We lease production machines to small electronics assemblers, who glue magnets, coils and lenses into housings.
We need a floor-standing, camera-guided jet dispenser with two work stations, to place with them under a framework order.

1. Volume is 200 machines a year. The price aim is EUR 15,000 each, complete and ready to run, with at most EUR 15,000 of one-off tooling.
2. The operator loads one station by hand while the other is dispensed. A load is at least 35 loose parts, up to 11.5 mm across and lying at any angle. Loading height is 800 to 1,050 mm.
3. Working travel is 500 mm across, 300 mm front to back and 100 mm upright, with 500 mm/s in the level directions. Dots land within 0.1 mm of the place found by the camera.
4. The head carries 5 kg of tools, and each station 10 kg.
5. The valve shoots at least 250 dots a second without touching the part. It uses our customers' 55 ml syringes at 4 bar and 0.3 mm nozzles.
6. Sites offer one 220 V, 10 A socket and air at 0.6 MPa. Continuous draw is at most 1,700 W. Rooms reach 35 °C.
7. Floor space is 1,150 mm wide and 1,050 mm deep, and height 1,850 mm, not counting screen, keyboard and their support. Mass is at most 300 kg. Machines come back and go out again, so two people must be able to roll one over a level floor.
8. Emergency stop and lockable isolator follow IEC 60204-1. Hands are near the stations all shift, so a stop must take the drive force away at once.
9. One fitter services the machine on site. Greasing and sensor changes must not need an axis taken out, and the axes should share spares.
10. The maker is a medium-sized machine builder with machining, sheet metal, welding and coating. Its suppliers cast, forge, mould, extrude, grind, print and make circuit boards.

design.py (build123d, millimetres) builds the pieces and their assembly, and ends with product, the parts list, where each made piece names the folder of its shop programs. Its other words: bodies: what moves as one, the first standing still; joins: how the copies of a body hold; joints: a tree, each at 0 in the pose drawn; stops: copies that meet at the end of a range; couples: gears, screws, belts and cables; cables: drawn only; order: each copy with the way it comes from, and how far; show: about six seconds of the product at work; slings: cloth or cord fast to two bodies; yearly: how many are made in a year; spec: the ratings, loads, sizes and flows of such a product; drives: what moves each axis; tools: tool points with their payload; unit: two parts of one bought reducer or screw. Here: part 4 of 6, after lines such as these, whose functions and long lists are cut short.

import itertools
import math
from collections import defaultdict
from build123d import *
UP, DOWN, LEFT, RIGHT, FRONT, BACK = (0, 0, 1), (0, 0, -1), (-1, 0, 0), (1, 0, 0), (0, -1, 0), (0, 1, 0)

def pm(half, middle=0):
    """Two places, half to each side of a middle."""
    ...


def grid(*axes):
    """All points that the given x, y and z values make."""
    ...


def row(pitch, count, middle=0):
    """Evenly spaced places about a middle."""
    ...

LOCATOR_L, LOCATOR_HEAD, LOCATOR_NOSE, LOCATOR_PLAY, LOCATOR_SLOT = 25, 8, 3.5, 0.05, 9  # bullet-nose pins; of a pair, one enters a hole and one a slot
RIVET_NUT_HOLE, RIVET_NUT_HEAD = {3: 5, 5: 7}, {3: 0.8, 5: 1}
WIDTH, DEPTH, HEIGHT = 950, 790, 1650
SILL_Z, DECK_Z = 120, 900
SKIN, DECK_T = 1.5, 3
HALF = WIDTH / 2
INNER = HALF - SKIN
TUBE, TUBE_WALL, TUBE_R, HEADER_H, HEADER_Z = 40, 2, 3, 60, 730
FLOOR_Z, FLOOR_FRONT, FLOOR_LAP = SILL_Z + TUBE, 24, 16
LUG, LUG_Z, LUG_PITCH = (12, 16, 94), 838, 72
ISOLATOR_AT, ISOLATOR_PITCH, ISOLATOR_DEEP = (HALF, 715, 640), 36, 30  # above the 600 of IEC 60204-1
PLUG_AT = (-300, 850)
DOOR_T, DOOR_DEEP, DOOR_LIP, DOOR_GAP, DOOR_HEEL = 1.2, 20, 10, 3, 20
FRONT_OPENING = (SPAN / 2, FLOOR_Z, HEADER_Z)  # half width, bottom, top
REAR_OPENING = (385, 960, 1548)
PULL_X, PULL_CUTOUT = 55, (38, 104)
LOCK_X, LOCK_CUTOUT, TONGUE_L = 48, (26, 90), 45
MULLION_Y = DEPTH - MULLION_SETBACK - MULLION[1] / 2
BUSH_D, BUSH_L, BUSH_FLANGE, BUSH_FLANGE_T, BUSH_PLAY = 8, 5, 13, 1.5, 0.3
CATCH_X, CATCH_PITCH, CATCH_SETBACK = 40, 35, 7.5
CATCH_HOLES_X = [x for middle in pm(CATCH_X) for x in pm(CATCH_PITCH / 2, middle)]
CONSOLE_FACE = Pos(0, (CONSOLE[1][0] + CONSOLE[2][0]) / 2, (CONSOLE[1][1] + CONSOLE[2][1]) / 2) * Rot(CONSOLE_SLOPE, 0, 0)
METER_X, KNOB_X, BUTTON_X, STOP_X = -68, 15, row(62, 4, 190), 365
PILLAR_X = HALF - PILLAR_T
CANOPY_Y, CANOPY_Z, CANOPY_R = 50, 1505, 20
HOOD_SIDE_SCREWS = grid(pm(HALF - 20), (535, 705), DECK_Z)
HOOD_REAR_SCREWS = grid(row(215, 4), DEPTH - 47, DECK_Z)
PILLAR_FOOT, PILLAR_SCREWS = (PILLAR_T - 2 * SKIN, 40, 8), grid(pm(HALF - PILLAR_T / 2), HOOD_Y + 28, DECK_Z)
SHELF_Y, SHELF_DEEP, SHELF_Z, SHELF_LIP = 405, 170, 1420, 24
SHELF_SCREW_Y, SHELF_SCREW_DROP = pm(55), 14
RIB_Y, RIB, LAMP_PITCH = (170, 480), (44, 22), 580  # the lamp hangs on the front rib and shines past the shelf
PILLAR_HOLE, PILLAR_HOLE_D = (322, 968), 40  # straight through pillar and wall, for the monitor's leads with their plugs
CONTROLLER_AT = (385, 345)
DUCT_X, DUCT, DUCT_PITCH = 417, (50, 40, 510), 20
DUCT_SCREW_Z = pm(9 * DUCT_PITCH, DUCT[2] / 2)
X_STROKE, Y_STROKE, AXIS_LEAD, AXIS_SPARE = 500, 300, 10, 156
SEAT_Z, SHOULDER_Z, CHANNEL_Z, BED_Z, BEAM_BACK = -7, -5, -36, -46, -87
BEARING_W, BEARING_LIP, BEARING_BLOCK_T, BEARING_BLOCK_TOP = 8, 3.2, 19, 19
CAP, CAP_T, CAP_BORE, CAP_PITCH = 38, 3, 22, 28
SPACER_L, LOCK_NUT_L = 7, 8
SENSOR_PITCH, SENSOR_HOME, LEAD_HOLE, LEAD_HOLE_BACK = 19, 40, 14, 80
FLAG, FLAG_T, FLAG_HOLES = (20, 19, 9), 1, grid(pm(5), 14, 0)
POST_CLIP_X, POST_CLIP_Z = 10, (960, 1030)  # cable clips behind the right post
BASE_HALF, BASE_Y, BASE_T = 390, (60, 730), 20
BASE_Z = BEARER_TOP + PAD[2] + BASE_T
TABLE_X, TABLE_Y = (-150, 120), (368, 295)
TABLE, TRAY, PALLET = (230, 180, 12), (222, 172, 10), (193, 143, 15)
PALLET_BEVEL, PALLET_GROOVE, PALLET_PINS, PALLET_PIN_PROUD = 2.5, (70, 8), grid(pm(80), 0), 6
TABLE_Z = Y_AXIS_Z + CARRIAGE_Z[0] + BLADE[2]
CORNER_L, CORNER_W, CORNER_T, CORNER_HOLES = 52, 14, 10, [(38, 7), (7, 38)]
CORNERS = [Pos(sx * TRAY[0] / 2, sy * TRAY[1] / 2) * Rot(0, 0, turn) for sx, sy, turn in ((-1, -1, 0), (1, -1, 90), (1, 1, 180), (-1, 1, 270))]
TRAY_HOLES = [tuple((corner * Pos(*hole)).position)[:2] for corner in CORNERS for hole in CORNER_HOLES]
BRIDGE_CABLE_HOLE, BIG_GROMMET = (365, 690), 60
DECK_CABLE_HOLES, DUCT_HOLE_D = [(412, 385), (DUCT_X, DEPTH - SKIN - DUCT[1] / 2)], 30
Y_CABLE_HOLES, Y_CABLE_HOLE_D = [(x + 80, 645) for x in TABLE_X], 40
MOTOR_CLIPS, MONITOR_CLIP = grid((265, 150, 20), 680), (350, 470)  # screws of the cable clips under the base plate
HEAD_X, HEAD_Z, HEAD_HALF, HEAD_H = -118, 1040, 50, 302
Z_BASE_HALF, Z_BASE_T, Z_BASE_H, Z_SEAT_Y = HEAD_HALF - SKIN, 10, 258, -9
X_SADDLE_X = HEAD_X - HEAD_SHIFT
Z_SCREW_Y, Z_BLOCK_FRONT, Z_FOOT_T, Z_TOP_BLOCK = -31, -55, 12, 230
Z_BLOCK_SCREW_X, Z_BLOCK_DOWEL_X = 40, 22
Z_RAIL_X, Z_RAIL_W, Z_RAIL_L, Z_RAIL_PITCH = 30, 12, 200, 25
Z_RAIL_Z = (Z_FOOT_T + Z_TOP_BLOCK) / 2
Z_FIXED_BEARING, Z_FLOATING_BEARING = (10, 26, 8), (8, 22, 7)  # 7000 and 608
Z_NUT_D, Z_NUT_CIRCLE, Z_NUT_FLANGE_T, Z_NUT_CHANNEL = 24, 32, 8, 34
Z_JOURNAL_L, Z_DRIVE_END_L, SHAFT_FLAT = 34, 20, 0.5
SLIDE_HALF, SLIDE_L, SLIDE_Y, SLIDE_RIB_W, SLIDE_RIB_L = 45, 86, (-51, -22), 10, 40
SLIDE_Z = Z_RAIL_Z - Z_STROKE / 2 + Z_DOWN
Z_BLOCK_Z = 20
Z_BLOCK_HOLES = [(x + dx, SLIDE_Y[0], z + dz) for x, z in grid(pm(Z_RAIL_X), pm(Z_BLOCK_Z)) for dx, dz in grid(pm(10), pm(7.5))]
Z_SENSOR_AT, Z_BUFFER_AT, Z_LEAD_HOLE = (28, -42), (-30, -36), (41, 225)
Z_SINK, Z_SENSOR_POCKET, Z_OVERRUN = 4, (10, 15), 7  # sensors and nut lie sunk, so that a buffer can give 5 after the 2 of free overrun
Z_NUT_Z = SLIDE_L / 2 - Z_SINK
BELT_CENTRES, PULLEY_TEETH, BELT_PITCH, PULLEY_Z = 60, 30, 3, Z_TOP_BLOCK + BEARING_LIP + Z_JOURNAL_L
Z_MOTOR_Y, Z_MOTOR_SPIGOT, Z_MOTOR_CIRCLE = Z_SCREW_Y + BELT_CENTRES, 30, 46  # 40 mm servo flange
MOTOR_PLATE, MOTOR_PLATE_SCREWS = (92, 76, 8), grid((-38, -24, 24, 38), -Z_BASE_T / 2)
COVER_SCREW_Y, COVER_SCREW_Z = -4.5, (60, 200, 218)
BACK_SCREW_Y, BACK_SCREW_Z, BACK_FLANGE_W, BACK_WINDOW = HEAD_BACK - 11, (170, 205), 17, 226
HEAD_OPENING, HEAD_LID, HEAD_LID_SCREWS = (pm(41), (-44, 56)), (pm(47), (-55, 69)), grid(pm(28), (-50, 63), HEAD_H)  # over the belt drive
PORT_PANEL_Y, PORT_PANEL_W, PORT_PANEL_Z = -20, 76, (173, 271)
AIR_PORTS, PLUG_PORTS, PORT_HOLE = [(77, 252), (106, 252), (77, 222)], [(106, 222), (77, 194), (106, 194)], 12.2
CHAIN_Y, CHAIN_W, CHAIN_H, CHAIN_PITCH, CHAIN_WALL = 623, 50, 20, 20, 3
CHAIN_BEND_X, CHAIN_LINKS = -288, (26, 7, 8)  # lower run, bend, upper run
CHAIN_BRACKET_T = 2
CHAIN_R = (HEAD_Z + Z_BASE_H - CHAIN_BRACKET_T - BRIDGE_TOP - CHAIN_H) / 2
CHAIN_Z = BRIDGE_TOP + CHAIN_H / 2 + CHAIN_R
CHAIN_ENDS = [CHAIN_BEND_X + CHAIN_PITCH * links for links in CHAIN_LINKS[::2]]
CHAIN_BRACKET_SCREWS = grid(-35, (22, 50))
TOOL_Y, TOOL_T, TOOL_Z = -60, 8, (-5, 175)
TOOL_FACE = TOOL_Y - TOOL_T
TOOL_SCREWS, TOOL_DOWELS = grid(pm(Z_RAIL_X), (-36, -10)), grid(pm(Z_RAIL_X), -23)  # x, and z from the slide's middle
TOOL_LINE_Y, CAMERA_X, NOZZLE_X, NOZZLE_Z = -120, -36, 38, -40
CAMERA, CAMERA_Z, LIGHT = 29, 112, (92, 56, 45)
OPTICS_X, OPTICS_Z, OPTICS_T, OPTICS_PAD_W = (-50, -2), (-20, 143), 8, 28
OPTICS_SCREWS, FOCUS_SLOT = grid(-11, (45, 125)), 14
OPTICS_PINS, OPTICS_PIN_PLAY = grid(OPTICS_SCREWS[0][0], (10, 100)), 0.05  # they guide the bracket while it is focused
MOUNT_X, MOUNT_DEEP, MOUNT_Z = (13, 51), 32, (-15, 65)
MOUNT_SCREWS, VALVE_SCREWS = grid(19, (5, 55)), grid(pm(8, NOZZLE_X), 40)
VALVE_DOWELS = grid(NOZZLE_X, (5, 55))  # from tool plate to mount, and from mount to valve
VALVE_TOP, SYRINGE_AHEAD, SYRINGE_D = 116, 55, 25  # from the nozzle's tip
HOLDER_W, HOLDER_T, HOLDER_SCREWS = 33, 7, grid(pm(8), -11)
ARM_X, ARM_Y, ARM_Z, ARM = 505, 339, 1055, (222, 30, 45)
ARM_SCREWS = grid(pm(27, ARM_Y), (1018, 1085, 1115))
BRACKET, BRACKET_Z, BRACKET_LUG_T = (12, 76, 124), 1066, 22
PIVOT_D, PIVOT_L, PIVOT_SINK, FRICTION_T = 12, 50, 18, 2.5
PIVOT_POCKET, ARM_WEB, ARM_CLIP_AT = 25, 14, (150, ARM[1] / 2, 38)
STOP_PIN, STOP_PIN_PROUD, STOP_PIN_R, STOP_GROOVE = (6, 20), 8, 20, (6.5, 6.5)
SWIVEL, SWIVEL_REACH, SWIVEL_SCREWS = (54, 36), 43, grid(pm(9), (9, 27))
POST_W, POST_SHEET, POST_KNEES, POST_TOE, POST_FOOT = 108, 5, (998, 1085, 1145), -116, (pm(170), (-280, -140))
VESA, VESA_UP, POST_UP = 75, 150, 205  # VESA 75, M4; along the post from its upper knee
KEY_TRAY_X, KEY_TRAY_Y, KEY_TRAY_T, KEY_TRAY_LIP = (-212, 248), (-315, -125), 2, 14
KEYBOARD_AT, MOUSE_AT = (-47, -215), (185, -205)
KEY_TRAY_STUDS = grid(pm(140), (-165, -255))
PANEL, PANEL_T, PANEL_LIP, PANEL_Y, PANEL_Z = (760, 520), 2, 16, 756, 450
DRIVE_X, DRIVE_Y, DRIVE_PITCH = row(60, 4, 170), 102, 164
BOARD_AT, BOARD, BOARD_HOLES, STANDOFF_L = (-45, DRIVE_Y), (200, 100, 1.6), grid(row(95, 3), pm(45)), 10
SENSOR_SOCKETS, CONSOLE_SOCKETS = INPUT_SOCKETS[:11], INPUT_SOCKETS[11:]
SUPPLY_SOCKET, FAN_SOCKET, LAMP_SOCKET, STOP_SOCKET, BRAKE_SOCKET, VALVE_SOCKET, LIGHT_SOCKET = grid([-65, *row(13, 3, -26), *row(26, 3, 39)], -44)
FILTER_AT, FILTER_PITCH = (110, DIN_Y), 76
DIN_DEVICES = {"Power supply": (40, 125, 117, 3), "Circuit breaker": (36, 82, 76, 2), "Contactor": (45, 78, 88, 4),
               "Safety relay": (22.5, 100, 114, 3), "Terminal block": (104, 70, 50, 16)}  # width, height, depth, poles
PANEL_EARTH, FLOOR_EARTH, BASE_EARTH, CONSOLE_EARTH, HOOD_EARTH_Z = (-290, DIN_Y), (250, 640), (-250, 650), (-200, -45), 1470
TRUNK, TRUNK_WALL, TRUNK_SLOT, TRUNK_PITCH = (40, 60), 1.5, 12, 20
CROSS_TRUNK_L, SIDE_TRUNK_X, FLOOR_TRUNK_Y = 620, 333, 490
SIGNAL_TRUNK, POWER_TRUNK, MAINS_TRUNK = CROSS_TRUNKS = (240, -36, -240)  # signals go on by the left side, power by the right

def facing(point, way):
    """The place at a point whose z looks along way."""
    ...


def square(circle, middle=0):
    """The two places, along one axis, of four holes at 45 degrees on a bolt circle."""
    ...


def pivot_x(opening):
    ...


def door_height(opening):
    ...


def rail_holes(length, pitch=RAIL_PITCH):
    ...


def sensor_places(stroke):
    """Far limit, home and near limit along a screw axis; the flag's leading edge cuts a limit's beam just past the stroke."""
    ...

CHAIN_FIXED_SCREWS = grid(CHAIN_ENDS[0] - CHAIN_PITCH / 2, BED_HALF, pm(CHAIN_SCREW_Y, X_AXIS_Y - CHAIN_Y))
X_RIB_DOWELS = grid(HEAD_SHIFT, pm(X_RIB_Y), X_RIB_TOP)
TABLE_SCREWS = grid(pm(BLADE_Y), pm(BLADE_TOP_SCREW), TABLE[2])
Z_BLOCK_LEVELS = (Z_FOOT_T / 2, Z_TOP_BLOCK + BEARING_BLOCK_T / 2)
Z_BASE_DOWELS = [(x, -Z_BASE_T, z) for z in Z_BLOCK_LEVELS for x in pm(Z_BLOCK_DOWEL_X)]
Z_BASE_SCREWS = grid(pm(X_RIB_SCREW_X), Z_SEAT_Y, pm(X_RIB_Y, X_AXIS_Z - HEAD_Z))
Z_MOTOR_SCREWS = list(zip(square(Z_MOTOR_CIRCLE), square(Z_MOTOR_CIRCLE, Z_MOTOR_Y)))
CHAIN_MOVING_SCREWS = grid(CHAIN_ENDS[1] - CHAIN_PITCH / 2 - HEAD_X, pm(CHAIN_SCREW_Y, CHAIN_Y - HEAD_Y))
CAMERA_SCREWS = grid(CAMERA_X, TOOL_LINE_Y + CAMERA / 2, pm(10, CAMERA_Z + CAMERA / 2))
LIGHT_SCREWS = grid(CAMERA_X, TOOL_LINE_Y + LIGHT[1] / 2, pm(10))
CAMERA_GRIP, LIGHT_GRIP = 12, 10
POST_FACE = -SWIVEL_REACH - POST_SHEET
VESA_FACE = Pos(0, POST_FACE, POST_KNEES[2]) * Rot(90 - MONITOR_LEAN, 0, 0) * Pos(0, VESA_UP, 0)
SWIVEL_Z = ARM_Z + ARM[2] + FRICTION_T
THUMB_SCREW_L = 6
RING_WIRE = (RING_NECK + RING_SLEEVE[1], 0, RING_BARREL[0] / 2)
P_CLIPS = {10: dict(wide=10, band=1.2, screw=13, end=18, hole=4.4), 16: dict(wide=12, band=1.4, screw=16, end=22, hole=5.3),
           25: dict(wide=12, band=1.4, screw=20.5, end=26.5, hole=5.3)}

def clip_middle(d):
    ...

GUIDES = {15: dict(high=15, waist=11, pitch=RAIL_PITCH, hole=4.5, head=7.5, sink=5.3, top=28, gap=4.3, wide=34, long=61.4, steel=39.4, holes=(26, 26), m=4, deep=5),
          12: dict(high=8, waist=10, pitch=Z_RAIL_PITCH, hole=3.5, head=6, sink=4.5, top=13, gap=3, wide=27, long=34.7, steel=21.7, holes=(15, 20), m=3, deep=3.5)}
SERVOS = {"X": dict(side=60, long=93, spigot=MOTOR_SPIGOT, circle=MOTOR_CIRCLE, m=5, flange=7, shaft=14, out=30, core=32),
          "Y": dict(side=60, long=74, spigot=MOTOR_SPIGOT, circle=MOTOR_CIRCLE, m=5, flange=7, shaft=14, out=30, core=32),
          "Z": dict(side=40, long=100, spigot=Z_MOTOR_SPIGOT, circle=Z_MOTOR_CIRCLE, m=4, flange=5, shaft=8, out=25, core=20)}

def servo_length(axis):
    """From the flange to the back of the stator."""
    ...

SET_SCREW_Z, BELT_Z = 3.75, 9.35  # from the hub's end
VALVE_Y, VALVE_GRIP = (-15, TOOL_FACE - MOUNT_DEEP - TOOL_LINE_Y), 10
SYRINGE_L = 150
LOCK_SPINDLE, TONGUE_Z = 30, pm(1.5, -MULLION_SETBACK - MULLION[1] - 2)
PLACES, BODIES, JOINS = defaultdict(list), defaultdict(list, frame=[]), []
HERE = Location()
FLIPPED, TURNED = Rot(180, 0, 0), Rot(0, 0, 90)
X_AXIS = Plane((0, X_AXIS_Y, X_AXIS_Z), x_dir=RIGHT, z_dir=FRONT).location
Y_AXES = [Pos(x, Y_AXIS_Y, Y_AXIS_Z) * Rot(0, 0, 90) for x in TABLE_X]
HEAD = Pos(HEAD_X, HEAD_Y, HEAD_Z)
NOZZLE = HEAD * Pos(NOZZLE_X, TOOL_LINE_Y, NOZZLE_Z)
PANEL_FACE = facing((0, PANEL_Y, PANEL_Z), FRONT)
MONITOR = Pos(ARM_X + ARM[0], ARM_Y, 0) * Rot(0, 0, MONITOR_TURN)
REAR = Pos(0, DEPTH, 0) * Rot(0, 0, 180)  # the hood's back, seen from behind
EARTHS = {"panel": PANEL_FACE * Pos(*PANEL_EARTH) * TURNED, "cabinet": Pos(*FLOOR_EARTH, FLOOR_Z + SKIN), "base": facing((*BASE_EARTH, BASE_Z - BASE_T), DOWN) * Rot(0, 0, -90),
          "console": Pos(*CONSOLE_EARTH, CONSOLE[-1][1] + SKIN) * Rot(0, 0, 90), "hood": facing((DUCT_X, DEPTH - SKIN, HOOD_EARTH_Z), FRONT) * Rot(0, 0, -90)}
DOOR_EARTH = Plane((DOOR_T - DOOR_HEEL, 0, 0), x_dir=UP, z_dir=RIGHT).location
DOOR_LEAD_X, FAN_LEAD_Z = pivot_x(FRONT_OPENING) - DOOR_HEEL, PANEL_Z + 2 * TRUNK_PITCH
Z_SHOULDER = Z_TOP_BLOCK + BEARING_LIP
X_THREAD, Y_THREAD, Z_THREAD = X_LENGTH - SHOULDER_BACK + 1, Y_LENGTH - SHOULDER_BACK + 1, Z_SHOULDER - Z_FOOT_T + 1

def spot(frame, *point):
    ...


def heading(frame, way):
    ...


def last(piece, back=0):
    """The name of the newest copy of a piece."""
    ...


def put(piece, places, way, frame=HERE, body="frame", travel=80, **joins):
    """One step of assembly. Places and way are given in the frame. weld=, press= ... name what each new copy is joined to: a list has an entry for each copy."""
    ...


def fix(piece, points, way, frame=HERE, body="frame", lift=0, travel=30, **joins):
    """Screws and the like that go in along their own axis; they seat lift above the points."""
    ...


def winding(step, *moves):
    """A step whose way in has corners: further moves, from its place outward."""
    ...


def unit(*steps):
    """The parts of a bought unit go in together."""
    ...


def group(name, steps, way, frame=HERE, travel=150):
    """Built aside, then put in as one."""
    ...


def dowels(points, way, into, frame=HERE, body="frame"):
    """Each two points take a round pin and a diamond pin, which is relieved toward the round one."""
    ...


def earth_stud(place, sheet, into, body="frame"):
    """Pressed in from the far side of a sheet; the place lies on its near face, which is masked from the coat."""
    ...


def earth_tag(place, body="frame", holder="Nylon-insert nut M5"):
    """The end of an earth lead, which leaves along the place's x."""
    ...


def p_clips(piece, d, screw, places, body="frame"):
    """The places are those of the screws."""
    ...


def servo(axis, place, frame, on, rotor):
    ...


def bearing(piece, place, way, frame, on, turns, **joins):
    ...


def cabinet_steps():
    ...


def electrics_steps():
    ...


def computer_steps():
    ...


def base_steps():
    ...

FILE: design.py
def table_steps():
    steps = []
    for x, y, side in zip(TABLE_X, TABLE_Y, ("left", "right")):
        frame, table, top = Pos(x, y, TABLE_Z), f"{side} table", Pos(0, 0, TABLE[2] + TRAY[2])
        steps += [put("Table plate", HERE, UP, frame, table), fix("Cap screw M4x16", TABLE_SCREWS, UP, frame, table, -4.5),
                  fix("Locating pin", [(u, v, 0) for u, v in PALLET_PINS], UP, frame * top, table, PALLET_PIN_PROUD - LOCATOR_L, press=last("Table plate")),
                  put("Tray", Pos(0, 0, TABLE[2]), UP, frame, table),
                  put("Corner block", CORNERS, UP, frame * top, table),
                  fix("Cap screw M4x25, thread lock", [(u, v, CORNER_T) for u, v in TRAY_HOLES], UP, frame * top, table, -4.5),
                  put("Pallet", top, UP, frame, table, rests=last("Tray"))]
    return steps

def head_steps():
    on, moves, turns = "carriage", "slide", "slide screw"
    slide, screw = HEAD * Pos(0, 0, SLIDE_Z), HEAD * Pos(0, Z_SCREW_Y, 0)
    upright, rings = Plane((0, 0, 0), x_dir=UP, z_dir=FRONT).location, Z_SHOULDER + 2 * BEARING_W
    flags = [Pos(*Z_SENSOR_AT, SLIDE_L / 2), Pos(*Z_SENSOR_AT, -SLIDE_L / 2) * Rot(0, 180, 0)]

    def end_block(piece, z, inner, inward, outward):
        return group(piece.lower(), [put(piece, Pos(0, 0, z), UP, HEAD, on), fix("Slot sensor", [(*Z_SENSOR_AT, inner)], inward, HEAD, on, -Z_SINK),
                                     fix("Button screw M3x8", grid(Z_SENSOR_AT[0], pm(SENSOR_PITCH / 2, Z_SENSOR_AT[1]), inner), inward, HEAD, on, 3 - Z_SINK),
                                     fix("Z buffer", [(*Z_BUFFER_AT, inner)], inward, HEAD, on)], outward)

    steps = [*dowels(X_RIB_DOWELS, UP, "X saddle-1", X_AXIS * Pos(X_SADDLE_X, 0, 0), on),
             put("Z base", HERE, FRONT, HEAD, on), fix("Cap screw M5x12, thread lock", Z_BASE_SCREWS, FRONT, HEAD, on, -5.5),
             put("Z rail", [Pos(x, Z_SEAT_Y, Z_RAIL_Z) * upright for x in pm(Z_RAIL_X)], FRONT, HEAD, on),
             fix("Cap screw M3x10", grid(pm(Z_RAIL_X), Z_SEAT_Y, [Z_RAIL_Z + z for z in rail_holes(Z_RAIL_L, Z_RAIL_PITCH)]), FRONT, HEAD, on, GUIDES[12]["high"] - GUIDES[12]["sink"]),
             *[put("Z rail block", [Pos(x, Z_SEAT_Y, z) * upright for x in pm(Z_RAIL_X)], UP, slide, moves, Z_RAIL_L) for z in pm(Z_BLOCK_Z)],
             *dowels(Z_BASE_DOWELS, FRONT, "Z base-1", HEAD, on)]
    steps += group(turns, [
        unit(put("Z ball screw", Pos(0, 0, Z_SHOULDER) * FLIPPED, UP, screw, turns), put("Z ball nut", Pos(0, Z_SCREW_Y, Z_NUT_Z) * FLIPPED * Rot(0, 0, 90), UP, slide, moves)),
        put("Z slide", HERE, DOWN, slide, moves, Z_RAIL_L),
        fix("Cap screw M4x16", grid(square(Z_NUT_CIRCLE), square(Z_NUT_CIRCLE, Z_SCREW_Y), Z_NUT_Z), UP, slide, moves, Z_NUT_FLANGE_T),
        *[step for flag in flags for step in (put("Z sensor flag", HERE, UP, slide * flag, moves), fix("Button screw M3x6, thread lock", FLAG_HOLES, UP, slide * flag, moves, FLAG_T))],
        *end_block("Z top block", Z_TOP_BLOCK, Z_TOP_BLOCK, DOWN, UP),
        *[bearing("Z fixed bearing", Pos(0, 0, z), UP, screw, on, turns) for z in (Z_SHOULDER, Z_SHOULDER + BEARING_W)],
        put("Bearing cap", Pos(0, 0, rings), UP, screw, on),
        fix("Cap screw M4x12", grid(pm(CAP_PITCH / 2), pm(CAP_PITCH / 2), rings), UP, screw, on, CAP_T),
        put("Z bearing spacer", Pos(0, 0, rings), UP, screw, turns),
        put("Lock nut M10", Pos(0, 0, rings + SPACER_L), UP, screw, turns),
        bearing("Z floating bearing", Pos(0, 0, Z_SHOULDER - Z_THREAD) * FLIPPED, DOWN, screw, on, turns, press="Z ball screw-1"),  # a push fit behind a circlip
        fix("Circlip 8", [(0, 0, Z_SHOULDER - Z_THREAD)], DOWN, screw, turns, Z_FLOATING_BEARING[2], snap="Z ball screw-1"),
        *end_block("Z foot block", 0, Z_FOOT_T, UP, DOWN)], FRONT)
    steps += [fix("Cap screw M5x50", grid(pm(Z_BLOCK_SCREW_X), Z_BLOCK_FRONT, Z_BLOCK_LEVELS), FRONT, HEAD, on, -4.5, 60),
              fix("Cap screw M3x16", Z_BLOCK_HOLES, FRONT, slide, moves, -16, 40)]
    plate = HEAD * Pos(0, 0, Z_BASE_H)
    steps += group("slide motor", [put("Z motor plate", HERE, UP, plate, on), servo("Z", Pos(0, Z_MOTOR_Y, 0) * Rot(0, 0, -90), plate, on, "slide motor"),
                                   fix("Cap screw M4x12", [(x, y, 0) for x, y in Z_MOTOR_SCREWS], DOWN, plate, on, SERVOS["Z"]["flange"], 110),
                                   put("Chain bracket", HERE, DOWN, plate, on),
                                   fix("Button screw M4x8, thread lock", [(x, y, 0) for x, y in CHAIN_BRACKET_SCREWS], DOWN, plate, on, CHAIN_BRACKET_T)], UP)
    steps.append(fix("Cap screw M4x16", [(x, y, MOTOR_PLATE[2]) for x, y in MOTOR_PLATE_SCREWS], UP, plate, on))
    for piece, y, turn, body in (("Plain pulley", Z_SCREW_Y, -90, turns), ("Pulley", Z_MOTOR_Y, 0, "slide motor")):
        hub = HEAD * Pos(0, y, PULLEY_Z) * Rot(0, 0, turn)
        steps += [put(piece, HERE, UP, hub, body), *[fix("Set screw M4x5, thread lock", [(0, 0, SET_SCREW_Z)], way, hub, body, 9 - SHAFT_FLAT) for way in (RIGHT, BACK)]]
    # The endless belt is looped round the motor's pulley, slid down onto the plain one, and tensioned with the motor plate
    steps += [put("Z belt", Pos(0, Z_SCREW_Y + BELT_CENTRES / 2, PULLEY_Z + BELT_Z), UP, HEAD, on),
              unit(put("Cable chain", Pos(CHAIN_BEND_X, CHAIN_Y, CHAIN_Z), BACK), put("Cable chain end", Pos(CHAIN_ENDS[1] - CHAIN_PITCH / 2, CHAIN_Y, CHAIN_Z + CHAIN_R), BACK, body=on, snap="Cable chain-1")),
              fix("Button screw M4x10, thread lock", CHAIN_FIXED_SCREWS, BACK, X_AXIS, lift=SKIN + CHAIN_WALL),
              fix("Button screw M4x8, thread lock", [(x, y, 0) for x, y in CHAIN_MOVING_SCREWS], UP, plate, on),
              fix("Nut M4", [(x, y, 0) for x, y in CHAIN_MOVING_SCREWS], DOWN, plate, on, CHAIN_BRACKET_T + CHAIN_WALL),
              *group("head cover", [put("Head top", HERE, UP, HEAD, on), fix("Clinch nut M3", HEAD_LID_SCREWS, DOWN, HEAD, on, SKIN, press="Head top-1"),
                                    put("Head cover", HERE, DOWN, HEAD, on, weld="Head top-1")], UP, travel=320),
              put("Head lid", HERE, UP, HEAD, on), fix("Button screw M3x6, thread lock", HEAD_LID_SCREWS, UP, HEAD, on, SKIN),
              put("Connector panel", HERE, RIGHT, HEAD, on),
              fix("Button screw M3x8, thread lock", grid(-HEAD_HALF, COVER_SCREW_Y, COVER_SCREW_Z), LEFT, HEAD, on),
              fix("Button screw M3x8, thread lock", [(HEAD_HALF + SKIN * (z > PORT_PANEL_Z[0]), COVER_SCREW_Y, z) for z in COVER_SCREW_Z], RIGHT, HEAD, on),
              *group("head back", [put("Head back", HERE, BACK, HEAD, on),
                                   *[fix("Clinch nut M3", grid(side * Z_BASE_HALF, BACK_SCREW_Y, BACK_SCREW_Z), (-side, 0, 0), HEAD, on, SKIN, press="Head back-1") for side in (-1, 1)]], BACK),
              *[fix("Button screw M3x6, thread lock", grid(side * HEAD_HALF, BACK_SCREW_Y, BACK_SCREW_Z), (side, 0, 0), HEAD, on) for side in (-1, 1)]]
    for piece, ports in (("Air bulkhead", AIR_PORTS), ("Round connector", PLUG_PORTS)):
        holes = [(x, PORT_PANEL_Y, z) for x, z in ports]
        steps += [fix(piece, holes, FRONT, HEAD, on), fix("Panel nut M12", holes, BACK, HEAD, on, SKIN)]
    return steps


def tool_steps():
    on, optics = "slide", HEAD * Pos(CAMERA_X, TOOL_LINE_Y, 0)
    syringe = NOZZLE * Pos(0, -SYRINGE_AHEAD, 18)
    return [*dowels([(x, TOOL_Y, SLIDE_Z + z) for x, z in TOOL_DOWELS], FRONT, "Z slide-1", HEAD, on),
            *group("tool plate", [put("Tool plate", HERE, FRONT, HEAD, on), *dowels([(x, TOOL_FACE, z) for x, z in VALVE_DOWELS], FRONT, "Tool plate-1", HEAD, on),
                                  fix("Dowel", [(x, TOOL_Y, z) for x, z in OPTICS_PINS], FRONT, HEAD, on, press="Tool plate-1")], FRONT),
            fix("Cap screw M4x12", [(x, TOOL_FACE, SLIDE_Z + z) for x, z in TOOL_SCREWS], FRONT, HEAD, on, -4.5),
            *group("optics", [put("Optics bracket", HERE, FRONT, HEAD, on),
                              put("Camera", Pos(0, 0, CAMERA_Z), FRONT, optics, on), fix("Cap screw M3x16", CAMERA_SCREWS, BACK, HEAD, on, CAMERA_GRIP, 50),
                              put("Lens", Pos(0, 0, CAMERA_Z), DOWN, optics, on),
                              put("Camera plug", Pos(0, 0, CAMERA_Z + CAMERA), UP, optics, on, press="Camera-1"),  # plugged in and locked by its thumb screws
                              put("Coaxial light", HERE, FRONT, optics, on), fix("Cap screw M4x16", LIGHT_SCREWS, BACK, HEAD, on, LIGHT_GRIP, 50)], FRONT),
            fix("Cap screw M4x16", [(x, TOOL_FACE, z) for x, z in OPTICS_SCREWS], FRONT, HEAD, on, OPTICS_T),
            *group("valve mount", [put("Valve mount", HERE, FRONT, HEAD, on), *dowels([(x, TOOL_FACE - MOUNT_DEEP, z) for x, z in VALVE_DOWELS], FRONT, "Valve mount-1", HEAD, on)], FRONT),
            fix("Cap screw M4x25", [(x, TOOL_FACE, z) for x, z in MOUNT_SCREWS], FRONT, HEAD, on, MOUNT_DEEP - 14, 50),
            unit(*[put(piece, HERE, FRONT, NOZZLE, on) for piece in ("Jet valve body", "Jet valve solenoid", "Jet valve fluid block")]),
            fix("Cap screw M3x16", [(x, TOOL_FACE - MOUNT_DEEP, z) for x, z in VALVE_SCREWS], FRONT, HEAD, on, VALVE_GRIP, 50),
            put("Syringe holder", Pos(0, 0, VALVE_TOP), FRONT, NOZZLE, on), fix("Cap screw M3x12", [(x, y, VALVE_TOP) for x, y in HOLDER_SCREWS], UP, NOZZLE, on, HOLDER_T),
            unit(put("Syringe", HERE, UP, syringe, on, 120, press="Jet valve fluid block-1"), put("Syringe fill", HERE, UP, syringe, on)),  # a Luer lock
            fix("Thumb screw", [(-SYRINGE_D / 2, -SYRINGE_AHEAD, VALVE_TOP + HOLDER_T / 2)], LEFT, NOZZLE, on, THUMB_SCREW_L, 10),
            # Only the cap's O-ring is pressed; its hooks carry the air's 160 N
            {**put("Syringe cap", Pos(0, 0, SYRINGE_L), UP, syringe, on, press="Syringe-1"), "turn": {"at": spot(syringe, 0, 0, 0), "axis": list(UP), "angle": 90}}]


BUTTONS = {"left start button": "Start", "right start button": "Start", "purge button": "Plain", "reset button": "Plain"}


def console_steps():
    face = CONSOLE_FACE
    steps = [put("Console", HERE, UP), earth_stud(EARTHS["console"], SKIN, "Console-1"),
             *[put("Console end", Pos(side * (HALF - SKIN / 2), 0, 0), (side, 0, 0), weld="Console-1") for side in (-1, 1)],
             unit(put("Pressure meter", Pos(METER_X, 0), UP, face, snap="Console-1"), put("Meter display", Pos(METER_X, 0), UP, face, glue="Pressure meter-1")),  # sold as one
             put("Syringe regulator", Pos(KNOB_X, 0), DOWN, face, travel=30), put("Regulator nut", Pos(KNOB_X, 0), UP, face),
             *earth_tag(EARTHS["console"])]
    for x, (body, kind) in zip(BUTTON_X, BUTTONS.items()):
        steps += [unit(put(f"{kind} button body", Pos(x, 0), UP, face), put(f"{kind} button cap", Pos(x, 0), UP, face, body)), fix("Panel nut M19", [(x, 0, -SKIN)], DOWN, face, travel=40)]
    steps += [unit(put("Emergency stop body", Pos(STOP_X, 0), UP, face), put("Emergency stop head", Pos(STOP_X, 0), UP, face, "stop button")),
              fix("Panel nut M22", [(STOP_X, 0, -SKIN)], DOWN, face),
              put("Emergency stop contacts", Pos(STOP_X, 0), DOWN, face, travel=12, snap="Emergency stop body-1")]
    return [*group("console", steps, FRONT), *[fix("Button screw M4x8", grid(side * HALF, -LUG[1] / 2, pm(LUG_PITCH / 2, LUG_Z)), (side, 0, 0)) for side in (-1, 1)]]


def hood_steps():
    walls, shelf_holes = ("Left hood wall-1", "Right hood wall-1"), grid([SHELF_Y + y for y in SHELF_SCREW_Y], SHELF_Z - SHELF_SCREW_DROP)
    ribs, lamp_holes = [Pos(0, y, HEIGHT - SKIN - RIB[1]) for y in RIB_Y], grid(pm(LAMP_PITCH / 2), 0, 0)
    rib, duct_holes = ribs[0], grid(DUCT_X, DEPTH, [DECK_Z + z for z in DUCT_SCREW_Z])
    steps = [put("Hood sill", HERE, UP)]
    for side, name in ((-1, "Left"), (1, "Right")):
        out = (side, 0, 0)
        parts = [put(f"{name} pillar", HERE, UP), fix("Clinch nut M5", [(side * PILLAR_X, y, z) for y, z in shelf_holes], out, lift=SKIN, press=f"{name} pillar-1"),
                 put("Pillar foot", Pos(PILLAR_SCREWS[side > 0]), out, weld=f"{name} pillar-1")]
        wall = [put(f"{name} hood wall", HERE, out, travel=120, weld=(f"{name} pillar-1", "Hood sill-1"))]
        if side > 0:
            parts.append(fix("Pillar sleeve", [(PILLAR_X, y, z) for y, z in ARM_SCREWS], out, lift=SKIN, weld="Right pillar-1"))
            studs = [put("Clinch stud M3", [facing(p, FRONT) for p in duct_holes], BACK, press=walls[1]), earth_stud(EARTHS["hood"], SKIN, walls[1])]
            wall = group("studded wall", wall + studs, out, travel=120)
        steps += group(f"{name.lower()} hood side", parts + wall, out)
    steps += [put("Hood lintel", HERE, BACK, weld=walls), put("Hood mullion", Pos(0, MULLION_Y, sum(REAR_OPENING[1:]) / 2), FRONT, weld=("Hood sill-1", "Hood lintel-1")),
              put("Fascia", Pos(0, 0, CANOPY_Z), FRONT, weld=walls),
              put("Soffit", Pos(0, 0, CANOPY_Z), DOWN, weld=("Fascia-1", "Left pillar-1", "Right pillar-1")),
              put("Roof", Pos(0, 0, HEIGHT), UP, weld=(*walls, "Fascia-1", "Hood lintel-1", "Left pillar-1", "Right pillar-1")),
              *group("roof rib", [put("Roof rib", HERE, DOWN, rib, weld="Roof-1"), fix("Clinch nut M3", lamp_holes, UP, rib, lift=SKIN, press="Roof rib-1")], DOWN),
              put("Roof rib", ribs[1], DOWN, weld="Roof-1"),
              put("Lead clip", [ribs[0] * Pos(DUCT_X - 40, 0) * FLIPPED, ribs[1] * Pos(DUCT_X, 0) * FLIPPED * TURNED], DOWN, glue=["Roof rib-1", "Roof rib-2"]),
              *earth_tag(EARTHS["hood"]),
              fix("Hood lamp", [(0, 0, 0)], DOWN, rib), fix("Button screw M3x8", lamp_holes, DOWN, rib, lift=3),
              put("Shelf", Pos(0, SHELF_Y, SHELF_Z), FRONT, travel=250),
              *[fix("Button screw M5x10", [(side * PILLAR_X, y, z) for y, z in shelf_holes], (-side, 0, 0), lift=SKIN) for side in (-1, 1)],
              winding(put("Wiring duct", Pos(DUCT_X, DEPTH - SKIN, DECK_Z), FRONT, travel=7.5), (0, 0, -DUCT[2] - 50)),
              fix("Nut M3", duct_holes, FRONT, lift=SKIN + 1.5, travel=60),
              fix("Hood grommet", [(PILLAR_X, *PILLAR_HOLE)], LEFT, snap="Right pillar-1"),
              fix("Hood grommet", [(HALF, *PILLAR_HOLE)], RIGHT, snap="Right hood wall-1")]
    return [*group("hood", steps, UP, travel=500), winding(fix("Button screw M5x10", HOOD_REAR_SCREWS, UP, lift=SKIN, travel=100), (0, 100, 0)),
            *[winding(fix("Button screw M5x10", [p for p in HOOD_SIDE_SCREWS if p[0] * side > 0], UP, lift=SKIN), (-70 * side, 0, 0), (0, -DEPTH, 0)) for side in (-1, 1)],
            *[winding(fix("Cap screw M5x16", [place], DOWN, lift=DECK_T + SKIN), (-70 * side, 0, 0), (0, -DEPTH, 0)) for side, place in zip((-1, 1), PILLAR_SCREWS)],
            put("Heater controller", Pos(*CONTROLLER_AT, SHELF_Z), FRONT, travel=450, rests="Shelf-1")]


def door_places(opening):
    """The left and the right leaf, as seen from outside."""
    z = opening[1] + 1 + BUSH_FLANGE_T + door_height(opening) / 2
    return Pos(-pivot_x(opening), DOOR_DEEP / 2, z), Pos(pivot_x(opening), DOOR_DEEP / 2, z) * Rot(0, 180, 0)


LOCKS = {f"{side} hood door": REAR * facing((x, 0, door.position.Z), FRONT) for side, x, door in zip(("right", "left"), pm(LOCK_X), door_places(REAR_OPENING))}


def door_steps(opening, frame, piece, leaves, posts, reach):
    """leaves: the body of each; posts: the copies below and above; reach: the height at which the pivot screws come in from the front."""
    ends, holes = ((opening[1], UP), (opening[2], DOWN)), grid(CATCH_HOLES_X, DOOR_DEEP + CATCH_SETBACK, opening[2])
    steps = [*[fix("Rivet nut M5", grid(pm(pivot_x(opening)), DOOR_DEEP / 2, z), way, frame, crimp=post) for (z, way), post in zip(ends, posts)],
             fix("Rivet nut M3", holes, DOWN, frame, crimp=posts[1]),
             put("Magnetic catch", [Pos(x, DOOR_DEEP, opening[2] - RIVET_NUT_HEAD[3]) * Rot(0, 180, 0) for x in pm(CATCH_X)], DOWN, frame),
             fix("Button screw M3x12", holes, DOWN, frame, lift=RIVET_NUT_HEAD[3] + 3)]
    for body, place in zip(leaves, door_places(opening)):
        x, y, _ = place.position
        parts = [put(piece, place, FRONT, frame, body), *[put("Pivot bush", Pos(0, 0, 1), DOWN, frame * facing((x, y, z), way)) for z, way in ends]]
        if piece == "Cabinet door":
            parts += [earth_stud(place * DOOR_EARTH, DOOR_T, last(piece), body), *earth_tag(place * DOOR_EARTH, body),
                      fix("Door pull", [(pivot_x(opening) - PULL_X, -DOOR_DEEP / 2, 0)], FRONT, frame * place, body, snap=last(piece))]
        if piece == "Hood lock door":
            parts.append(unit(put("Door lock body", HERE, UP, LOCKS[body], body, snap=last(piece)), put("Door lock handle", Pos(0, LOCK_SPINDLE), UP, LOCKS[body], f"{body} handle")))
        steps += group(body, parts, FRONT, frame)
        steps += [winding(fix("Cap screw M5x20", [(x, y, z)], way, frame, lift=1 + BUSH_L, travel=45), heading(frame, (0, 70, 0)), (0, 0, reach - z - 45 * way[2]), (0, -DEPTH, 0)) for z, way in ends]
        if piece == "Hood lock door":
            spindle, handle = LOCKS[body] * Pos(0, LOCK_SPINDLE), f"{body} handle"
            tongue = [put("Door lock tongue", Rot(0, 0, 180 * (x > 0)), DOWN, spindle, handle, 30), fix("Button screw M5x10, thread lock", [(0, 0, TONGUE_Z[0])], DOWN, spindle, handle)]
            steps += [winding(step, (0, 0, reach - spindle.position.Z), (0, -DEPTH, 0)) for step in tongue]
    return steps


def pivot_steps(point, body):
    """A shoulder screw from below, its shoulder through both halves of a joint; the nut on top sets the friction."""
    grip = BRACKET_LUG_T + FRICTION_T + ARM[2] - PIVOT_SINK
    return [fix("Wave washer", [point], DOWN, body=body), fix("Shoulder screw", [point], DOWN, body=body, lift=0.5 - PIVOT_L, travel=90),
            fix("Washer M10", [point], UP, body=body, lift=grip), fix("Nylon-insert nut M10", [point], UP, body=body, lift=grip + 2)]


def monitor_steps():
    tray_z, wall_pivot, far_pivot = POST_KNEES[0] + POST_SHEET, [(ARM_X, ARM_Y, ARM_Z - FRICTION_T)], [(ARM_X + ARM[0], ARM_Y, SWIVEL_Z)]
    on, clip = "monitor", Pos(ARM_X, ARM_Y, ARM_Z) * Plane(ARM_CLIP_AT, x_dir=UP, z_dir=BACK).location
    return [put("Arm bracket", Pos(HALF, ARM_Y, BRACKET_Z), RIGHT), fix("Cap screw M5x50", [(PILLAR_X, y, z) for y, z in ARM_SCREWS], LEFT, travel=60),
            fix("Friction washer", wall_pivot, UP), put("Monitor arm", Pos(ARM_X, ARM_Y, ARM_Z), RIGHT, body="arm"),
            *pivot_steps((ARM_X, ARM_Y, ARM_Z - FRICTION_T - BRACKET_LUG_T), "frame"),
            *p_clips("Arm clip", 10, "Button screw M4x10", [clip], "arm"),
            fix("Stop pin", [(ARM_X + ARM[0] - STOP_PIN_R, ARM_Y, ARM_Z + ARM[2])], UP, body="arm", lift=STOP_PIN_PROUD - STOP_PIN[1], press="Monitor arm-1"),
            put("Friction washer", Pos(*far_pivot[0]) * FLIPPED, UP, body=on), put("Swivel block", Pos(0, 0, SWIVEL_Z), UP, MONITOR, on),
            *pivot_steps((ARM_X + ARM[0], ARM_Y, ARM_Z + PIVOT_SINK), on),
            put("Monitor post", HERE, FRONT, MONITOR, on), fix("Cap screw M5x16", [(x, POST_FACE, SWIVEL_Z + z) for x, z in SWIVEL_SCREWS], FRONT, MONITOR, on),
            *group("keyboard tray", [put("Keyboard tray", Pos(0, 0, tray_z), UP, MONITOR, on),
                                     put("Clinch stud M5", [Pos(x, y, tray_z + KEY_TRAY_T) * FLIPPED for x, y in KEY_TRAY_STUDS], UP, MONITOR, on, press="Keyboard tray-1")], UP),
            fix("Nut M5", [(x, y, POST_KNEES[0]) for x, y in KEY_TRAY_STUDS], DOWN, MONITOR, on),
            unit(put("Monitor", HERE, UP, MONITOR * VESA_FACE, on), put("Monitor screen", HERE, UP, MONITOR * VESA_FACE, on)),
            fix("Button screw M4x12", grid(pm(VESA / 2), pm(VESA / 2), -POST_SHEET), DOWN, MONITOR * VESA_FACE, on),
            put("Keyboard", Pos(*KEYBOARD_AT, tray_z + KEY_TRAY_T), UP, MONITOR, on, 40, rests="Keyboard tray-1"),
            put("Mouse", Pos(*MOUSE_AT, tray_z + KEY_TRAY_T), UP, MONITOR, on, 40, rests="Keyboard tray-1")]


ORDER = [*cabinet_steps(), *electrics_steps(), *base_steps(), *table_steps(), *head_steps(), *tool_steps(), *computer_steps(),
         *door_steps(FRONT_OPENING, HERE, "Cabinet door", ("left door", "right door"), ("Door sill-1", "Header-1"), 850),
         *hood_steps(), *console_steps(),
         *door_steps(REAR_OPENING, REAR, "Hood lock door", LOCKS, ("Hood sill-1", "Hood lintel-1"), 1350),
         *monitor_steps()]


# ======== Cables and air tubes
BLACK, GREY, ORANGE, RED, YELLOW, AIR, EARTH = "black rubber", "#8c8e92 plastic", "#d9731c plastic", "#b02020 plastic", "#d8b820 plastic", "#a9b4e0 plastic", "#5aa02c plastic"
LOOP = 1000  # a corner with this radius hangs as a free loop
LOOM_Z, FLOOR_LEAD_Z, LEAD_CLIP_MIDDLE = 732, FLOOR_Z + SKIN + 3, 2.7  # where cables turn above the trunking, and where they lie on the floor
THIN_LANES, THICK_LANES = (itertools.cycle(lanes) for lanes in (grid((-12, -9, 9, 12), row(4, 7, 35)), grid(row(5, 3), row(-6.5, 5, 35))))  # in the trunking
POWER_TOP, POWER_FOOT, SIGNAL_FOOT = (SIDE_TRUNK_X, LOOM_Z), (SIDE_TRUNK_X, FLOOR_LEAD_Z), (-SIDE_TRUNK_X, FLOOR_LEAD_Z)  # ways out of it
FRONT_GAP_Y = (TUBE + BASE_Y[0]) / 2  # between header and base plate


def cable(d, finish, *way):
    """A cable along corners (x, y, z) or (x, y, z, radius). A body's name among them says what the following corners move with."""
    body, corners = "frame", []
    for item in way:
        if isinstance(item, str):
            body = item
        elif not corners or (Vector(*item[:3]) - corners[-1][1]).length > 0.5:
            corners.append((body, Vector(*item[:3]), item[3] if len(item) > 3 else 3.5 * d))
    legs = [b[1] - a[1] for a, b in zip(corners, corners[1:])]
    backs = [0, *[corner[2] * math.tan(math.radians(before.get_angle(after)) / 2) for corner, before, after in zip(corners[1:], legs, legs[1:])], 0]
    points = []
    for start, end, leg, *wanted in zip(corners, corners[1:], legs, backs, backs[1:]):
        first, second = (min(back / leg.length, 1) for back in wanted)
        share = max(first + second, 1)  # the bends at its two ends share a short leg
        points += [(start[0], start[1] + leg * first / share, leg), (end[0], end[1] - leg * second / share, leg)]
    kept = [a for a, b in zip(points, points[1:]) if (b[1] - a[1]).length > 0.5] + points[-1:]
    return {"d": d, "finish": finish, "through": [[body, [round(v, 2) for v in point], [round(v, 4) for v in leg.normalized()]] for body, point, leg in kept]}


def pair(*corners):
    """A red and a black lead, side by side."""
    return [cable(1.6, finish, *[[v + shift for v in corner] for corner in corners]) for finish, shift in ((RED, -0.7), (BLACK, 0.7))]


def seen(frame, *corners):
    """Corners that are given in a frame."""
    return [(*spot(frame, *corner[:3]), *corner[3:]) for corner in corners]


def loop(frame, *points):
    return seen(frame, *[(*point, LOOP) for point in points])


def on(piece, point, copy=0):
    return spot(PLACES[piece][copy], *point)


# A terminal is its place on the panel, the trunking that its cable enters and, if it looks to the front, the height from which the cable may sink toward that trunking.
def socket(place):
    y = BOARD_AT[1] + place[1]
    return (BOARD_AT[0] + place[0], y, STANDOFF_L - PANEL_T + BOARD[2]), SIGNAL_TRUNK if place[1] > 0 else POWER_TRUNK, y + math.copysign(12, place[1])


def drive_plug(k, plug):
    """Drives 0 to 3 work Y1, Y2, X and Z; plugs 0 to 4 take mains, motor, encoder, control and safe torque off."""
    if plug == 4:
        return (DRIVE_X[k] - 13, DRIVE_Y - 80, 105), POWER_TRUNK
    return (DRIVE_X[k] + (4 if plug in (1, 2) else -5), row(36, 4, DRIVE_Y)[plug], 148), *((SIGNAL_TRUNK, DRIVE_Y + 75) if plug > 1 else (POWER_TRUNK, DRIVE_Y - 75))


def terminal(piece, pole, side=1, tier=0):
    """On the upper (1) or lower (-1) end of a device on a DIN rail."""
    wide, high, deep, poles = DIN_DEVICES[piece]
    x, y, _ = (PANEL_FACE.inverse() * PLACES[piece][0]).position
    return (row(wide / poles, poles, x)[pole], y + side * high / 2, deep - 27 - 14 * tier), min(CROSS_TRUNKS, key=lambda trunk: abs(trunk - y - side * high))


def filter_terminal(side):
    return (FILTER_AT[0], FILTER_AT[1] + 31 * side, 26), POWER_TRUNK if side > 0 else MAINS_TRUNK


def trunk_slot(x):
    return min(row(TRUNK_PITCH, CROSS_TRUNK_L // TRUNK_PITCH - 1), key=lambda slot: abs(slot - x))


def free_lane(d):
    return next(THICK_LANES if d > 4 else THIN_LANES)


def into_trunking(d, lane, place, trunk, edge=None):
    """From a terminal through the nearest slot to a lane of the trunking."""
    (x, y, z), corners = place, [place]
    if edge is not None:
        z = max(z + 3.5 * d, lane[1])
        corners, y = [place, (x, y, z)], edge
    side, slot = math.copysign(1, trunk - y), trunk_slot(x)
    gap = abs(trunk - y) - TRUNK[0] / 2
    ease = min(gap / 2, math.hypot(gap, slot - x, lane[1] - z) ** 2 / (4 * gap))
    return [*corners, (x, y + side * ease, z), (slot, y + side * (gap - ease), lane[1]), (slot, trunk + lane[0], lane[1])]


def by_the_side(a, b, lane):
    """From one cross trunking to another, through the nearer side trunking."""
    return [(math.copysign(SIDE_TRUNK_X, a[0] + b[0]) + lane[0], y, lane[1]) for y in (a[1], b[1]) if a[1] != b[1]]


def wire(d, finish, start, end):
    """From one terminal of the panel to another."""
    lane = free_lane(d)
    a, b = (into_trunking(d, lane, *place) for place in (start, end))
    return cable(d, finish, *seen(PANEL_FACE, *a, *by_the_side(a[-1], b[-1], lane), *b[::-1]))


def routed(d, start, gate):
    """From a terminal, or with None from the floor on the left, through the trunking to where it leaves at (x, z)."""
    lane, (x, z) = free_lane(d), gate
    way = into_trunking(d, lane, *start) if start else [(lane[0] - SIDE_TRUNK_X, y, lane[1]) for y in (FLOOR_LEAD_Z - PANEL_Z, SIGNAL_TRUNK + lane[0])]
    turn = (x + lane[0], *way[-1][1:]) if abs(x) == SIDE_TRUNK_X else (trunk_slot(x), SIGNAL_TRUNK + lane[0], lane[1])
    return seen(PANEL_FACE, *way, *by_the_side(way[-1], turn, lane), turn, (turn[0], z - PANEL_Z, lane[1]))


def to_computer(k, side=-1):
    """From the foot of a side trunking along the floor, and through the floor's trunking to plug k."""
    x, y, z = on("Computer", (row(30, 10)[k], 160, 90))
    (lane, level), slot, rise = grid(row(7, 3, FLOOR_TRUNK_Y), row(7, 4, FLOOR_Z + 27))[k], trunk_slot(x), y + 30
    return [(side * SIDE_TRUNK_X, lane, level), (slot, lane, level), (slot, rise, level), (x, rise, z), (x, y, z)]


def motor_plugs(axis, copy=0):
    face = SERVOS[axis]["side"] / 2 + 10
    return on(f"{axis} servo stator", (0, face, 10 - servo_length(axis)), copy), on(f"{axis} servo encoder", (0, face, 9 - SERVOS[axis]["long"]), copy)


def air_supply(side, gate):
    x, y, z = on("Air set", (3 * side, 0, -20))
    return [(x, y, z), (x + 18, y, z), (x + 18, y, FLOOR_LEAD_Z), *routed(4, None, gate)]


def under_the_base(lane, x):
    """Leftward through the clips under the base plate, as far as x."""
    _, y, z = on("Loom clip", clip_middle(16), 2)
    aside, up = ((-3.2, 1.5), (3.2, 1.5), (0, -3))[lane]
    return [(u, y + aside, z + up) for u in (MOTOR_CLIPS[0][0] + 25, x)]


def up_the_duct(lane):
    """From the trunking, past the rear header and through the deck, to the top of the hood's duct."""
    x, y = DECK_CABLE_HOLES[1][0] + lane, DECK_CABLE_HOLES[1][1]
    return [(x, y - 35, LOOM_Z + lane), (x, y - 35, 810), (x, y, 860), (x, y, DECK_Z + DUCT[2] + 40)]


def up_the_post(lane):
    """One of the sixteen lines that rise through base plate and deck, and as a round bundle through the right post's clips."""
    aside = Vector(2.4 * math.sqrt(lane + 0.5), 0).rotate(Axis.Z, 137.5 * lane)
    stations = grid([BRIDGE_CABLE_HOLE], (BASE_Z - BASE_T - 8, DECK_Z + 5)) + grid([on("Post clip", clip_middle(25))], (POST_CLIP_Z[0] - 15, POST_CLIP_Z[1] + 20))
    return [(place[0] + aside.X, place[1] + aside.Y, z) for place, z in stations]


SIGNAL_TOP, CONSOLE_TOP = (BRIDGE_CABLE_HOLE[0], LOOM_Z), (-P_CLIPS[16]["screw"], LOOM_Z)

def power_cables():
    """The safety relay has 24 V, reset and stop button below; above are its contacts for the board's input, the board's outputs and the contactor, and under those the drives' STO and the feedback."""
    (x, _, z), fan, controller = on("Cable gland", (0, 0, 0)), on("Fan frame", (59.8, 0, 12)), on("Heater controller", (10, 135, 30))
    switched, live = (on("Isolator", (0, up, -SKIN - ISOLATOR_DEEP)) for up in pm(TRUNK_PITCH / 2))
    lamp, lamp_way, low = on("Hood lamp", (LAMP_PITCH / 2 - 10, 0, 14)), up_the_duct(6)[:-1], PANEL_Z + MAINS_TRUNK
    on_skin, on_ribs = LEAD_CLIP_MIDDLE - INNER, HEIGHT - SKIN - RIB[1] - LEAD_CLIP_MIDDLE
    supply, breaker, contactor, relay, rail = DIN_DEVICES
    return [cable(8, BLACK, (*PLUG_AT, 12), (x, PLUG_AT[1], 12, 50), (x, PLUG_AT[1], z - 190, 40), (-HALF - 8, DEPTH + 5, z - 120), (x - 58, 605, z - 8), (x, 605, z), (x, live[1], z),
                  (x, live[1], low), (SIDE_TRUNK_X, live[1], low), (SIDE_TRUNK_X, *live[1:]), live),
            cable(7, BLACK, *routed(7, terminal(breaker, 1), (SIDE_TRUNK_X, switched[2])), switched),
            wire(7, BLACK, terminal(breaker, 0, -1), filter_terminal(-1)),
            wire(7, BLACK, filter_terminal(1), terminal(rail, 15)),
            wire(7, BLACK, terminal(rail, 15, -1), terminal(contactor, 2, -1)),
            *[wire(5, BLACK, terminal(contactor, 2 + k // 2), drive_plug(k, 0)) for k in range(4)],
            wire(5, BLACK, terminal(rail, 13), terminal(supply, 1, -1)),
            cable(6, BLACK, *routed(6, terminal(rail, 13, -1), POWER_FOOT), *to_computer(9, 1)),
            wire(4, RED, terminal(supply, 2), socket(SUPPLY_SOCKET)),
            wire(4, RED, terminal(supply, 1), terminal(relay, 0, -1)),
            *[wire(3, RED, terminal(relay, k), end) for k, end in enumerate((socket(CONSOLE_SOCKETS[-1]), socket(STOP_SOCKET), terminal(contactor, 0)))],
            *[wire(4, YELLOW, terminal(relay, k // 2, tier=1), drive_plug(k, 4)) for k in range(4)],
            wire(3, RED, terminal(relay, 2, tier=1), terminal(contactor, 1)),
            *pair(*routed(3, socket(FAN_SOCKET), (-SIDE_TRUNK_X, FAN_LEAD_Z)), (on_skin, live[1], FAN_LEAD_Z), (on_skin, fan[1] + 50, FAN_LEAD_Z), fan),
            *pair(*routed(3, socket(LAMP_SOCKET), POWER_TOP), *lamp_way, (*lamp_way[-1][:2], on_ribs), (DUCT_X, RIB_Y[1] + 50, on_ribs), (DUCT_X, lamp[1], on_ribs),
                  (lamp[0] + 70, lamp[1], on_ribs), (lamp[0] + 30, *lamp[1:]), lamp),
            cable(5, BLACK, *routed(5, terminal(supply, 0), POWER_TOP), *up_the_duct(0), (controller[0], 560, controller[2]), controller)]


def earth_leads():
    """The cord's earth core passes the isolator by; from the block's four earth terminals a lead runs to each metal part."""
    def lead(k, side, gate):
        return routed(3, terminal("Terminal block", k, side), gate)

    def tag(place, ahead=25, up=0):
        return seen(place, (RING_WIRE[0] + ahead, 0, RING_WIRE[2] + up), RING_WIRE)

    (x, y, z), console = on("Isolator", (-5, TRUNK_PITCH / 2, -2 * ISOLATOR_DEEP)), tag(EARTHS["console"], 20, 8)
    duct = [(a, b + 7, c) for a, b, c in up_the_duct(0)[:-1]]
    ways = [[*lead(0, -1, (SIDE_TRUNK_X, z - 2 * TRUNK_PITCH)), (x, y, z - 2 * TRUNK_PITCH), (x, y, z)], [*lead(1, -1, POWER_FOOT), *tag(EARTHS["cabinet"], 50)],
            [*lead(1, 1, (BASE_EARTH[0], LOOM_Z)), *tag(EARTHS["base"], 30, 10)],
            [*lead(2, 1, CONSOLE_TOP), *clipped(0, console[0][0]), (console[0][0], FRONT_GAP_Y, console[0][2]), *console],
            [*lead(3, 1, POWER_TOP), *duct, (*duct[-1][:2], DECK_Z + DUCT[2]), tag(EARTHS["hood"])[-1]]]
    for k, (body, door, gate) in enumerate(zip(("left door", "right door"), door_places(FRONT_OPENING), (SIGNAL_FOOT, POWER_FOOT)), 2):
        x, y, z = spot(door, DOOR_HEEL, 0, 50)
        ways.append([*lead(k, -1, gate), (x, 600, FLOOR_LEAD_Z), (x, 80, FLOOR_LEAD_Z), (x, 80, z, 30), body, (x, y, z), *tag(door * DOOR_EARTH, 32)])
    panel = (PANEL_EARTH[0], PANEL_EARTH[1] + RING_WIRE[0], RING_WIRE[2]), POWER_TRUNK
    return [wire(3, EARTH, terminal("Terminal block", 0), panel), *[cable(3, EARTH, *way) for way in ways]]


def sensor_leads(frame, stroke, k):
    """From a bed's lead hole along the channel's floor to sensor k."""
    at, hole, z, lane = sensor_places(stroke)[k], stroke / 2 - LEAD_HOLE_BACK, CHANNEL_Z + 3, (3, 0, -3)[k]
    round_home = [(at + SENSOR_HOME + 45, lane, z), (at + SENSOR_HOME + 15, 15, z), (at + SENSOR_HOME - 10, 15, z)] * (k == 0)
    return seen(frame, (hole, lane, z), *round_home, (at + math.copysign(3.5, hole - at), lane, z))


def axis_cables():
    """Motors, encoders and sensors of the two tables and the carriage."""
    cables = [cable(5, GREY, *routed(5, drive_plug(k, 3), SIGNAL_FOOT), *to_computer(k + 1)) for k in range(4)]
    for k, (frame, (x, _)) in enumerate(zip(Y_AXES, Y_CABLE_HOLES)):
        (power, encoder), clips = motor_plugs("Y", k), under_the_base(k, x)
        cables += [cable(6, ORANGE, *routed(6, drive_plug(k, 1), POWER_TOP), *clips, (x, power[1], clips[-1][2]), (x, *power[1:]), power),
                   cable(5, GREY, *routed(5, drive_plug(k, 2), (x, LOOM_Z)), (x, encoder[1], LOOM_Z), (x, *encoder[1:]), encoder)]
        for sensor in range(3):
            leads, level = sensor_leads(frame, Y_STROKE, sensor), BASE_Z - BASE_T - LEAD_CLIP_MIDDLE
            lane, hole, _ = leads[0]
            cables.append(cable(2.5, GREY, *routed(2.5, socket(SENSOR_SOCKETS[3 * k + sensor]), (lane, level)), (lane, BASE_Y[1] - 45, level), (lane, hole, level), *leads))
    for plug, d, gate, end in zip((1, 2), (6, 5), (POWER_TOP, SIGNAL_TOP), motor_plugs("X")):
        post = up_the_post(10 + plug)
        cables.append(cable(d, BLACK, *routed(d, drive_plug(2, plug), gate), *post, (end[0], post[-1][1], end[2]), end))
    for sensor in range(3):
        leads, post = sensor_leads(X_AXIS, X_STROKE, sensor), up_the_post(13 + sensor)
        (x, y, _), (hole, _, z) = post[-1], leads[0]
        cables.append(cable(2.5, GREY, *routed(2.5, socket(SENSOR_SOCKETS[6 + sensor]), SIGNAL_TOP), *post, (x, y, z), (hole, y, z), *leads))
    return cables
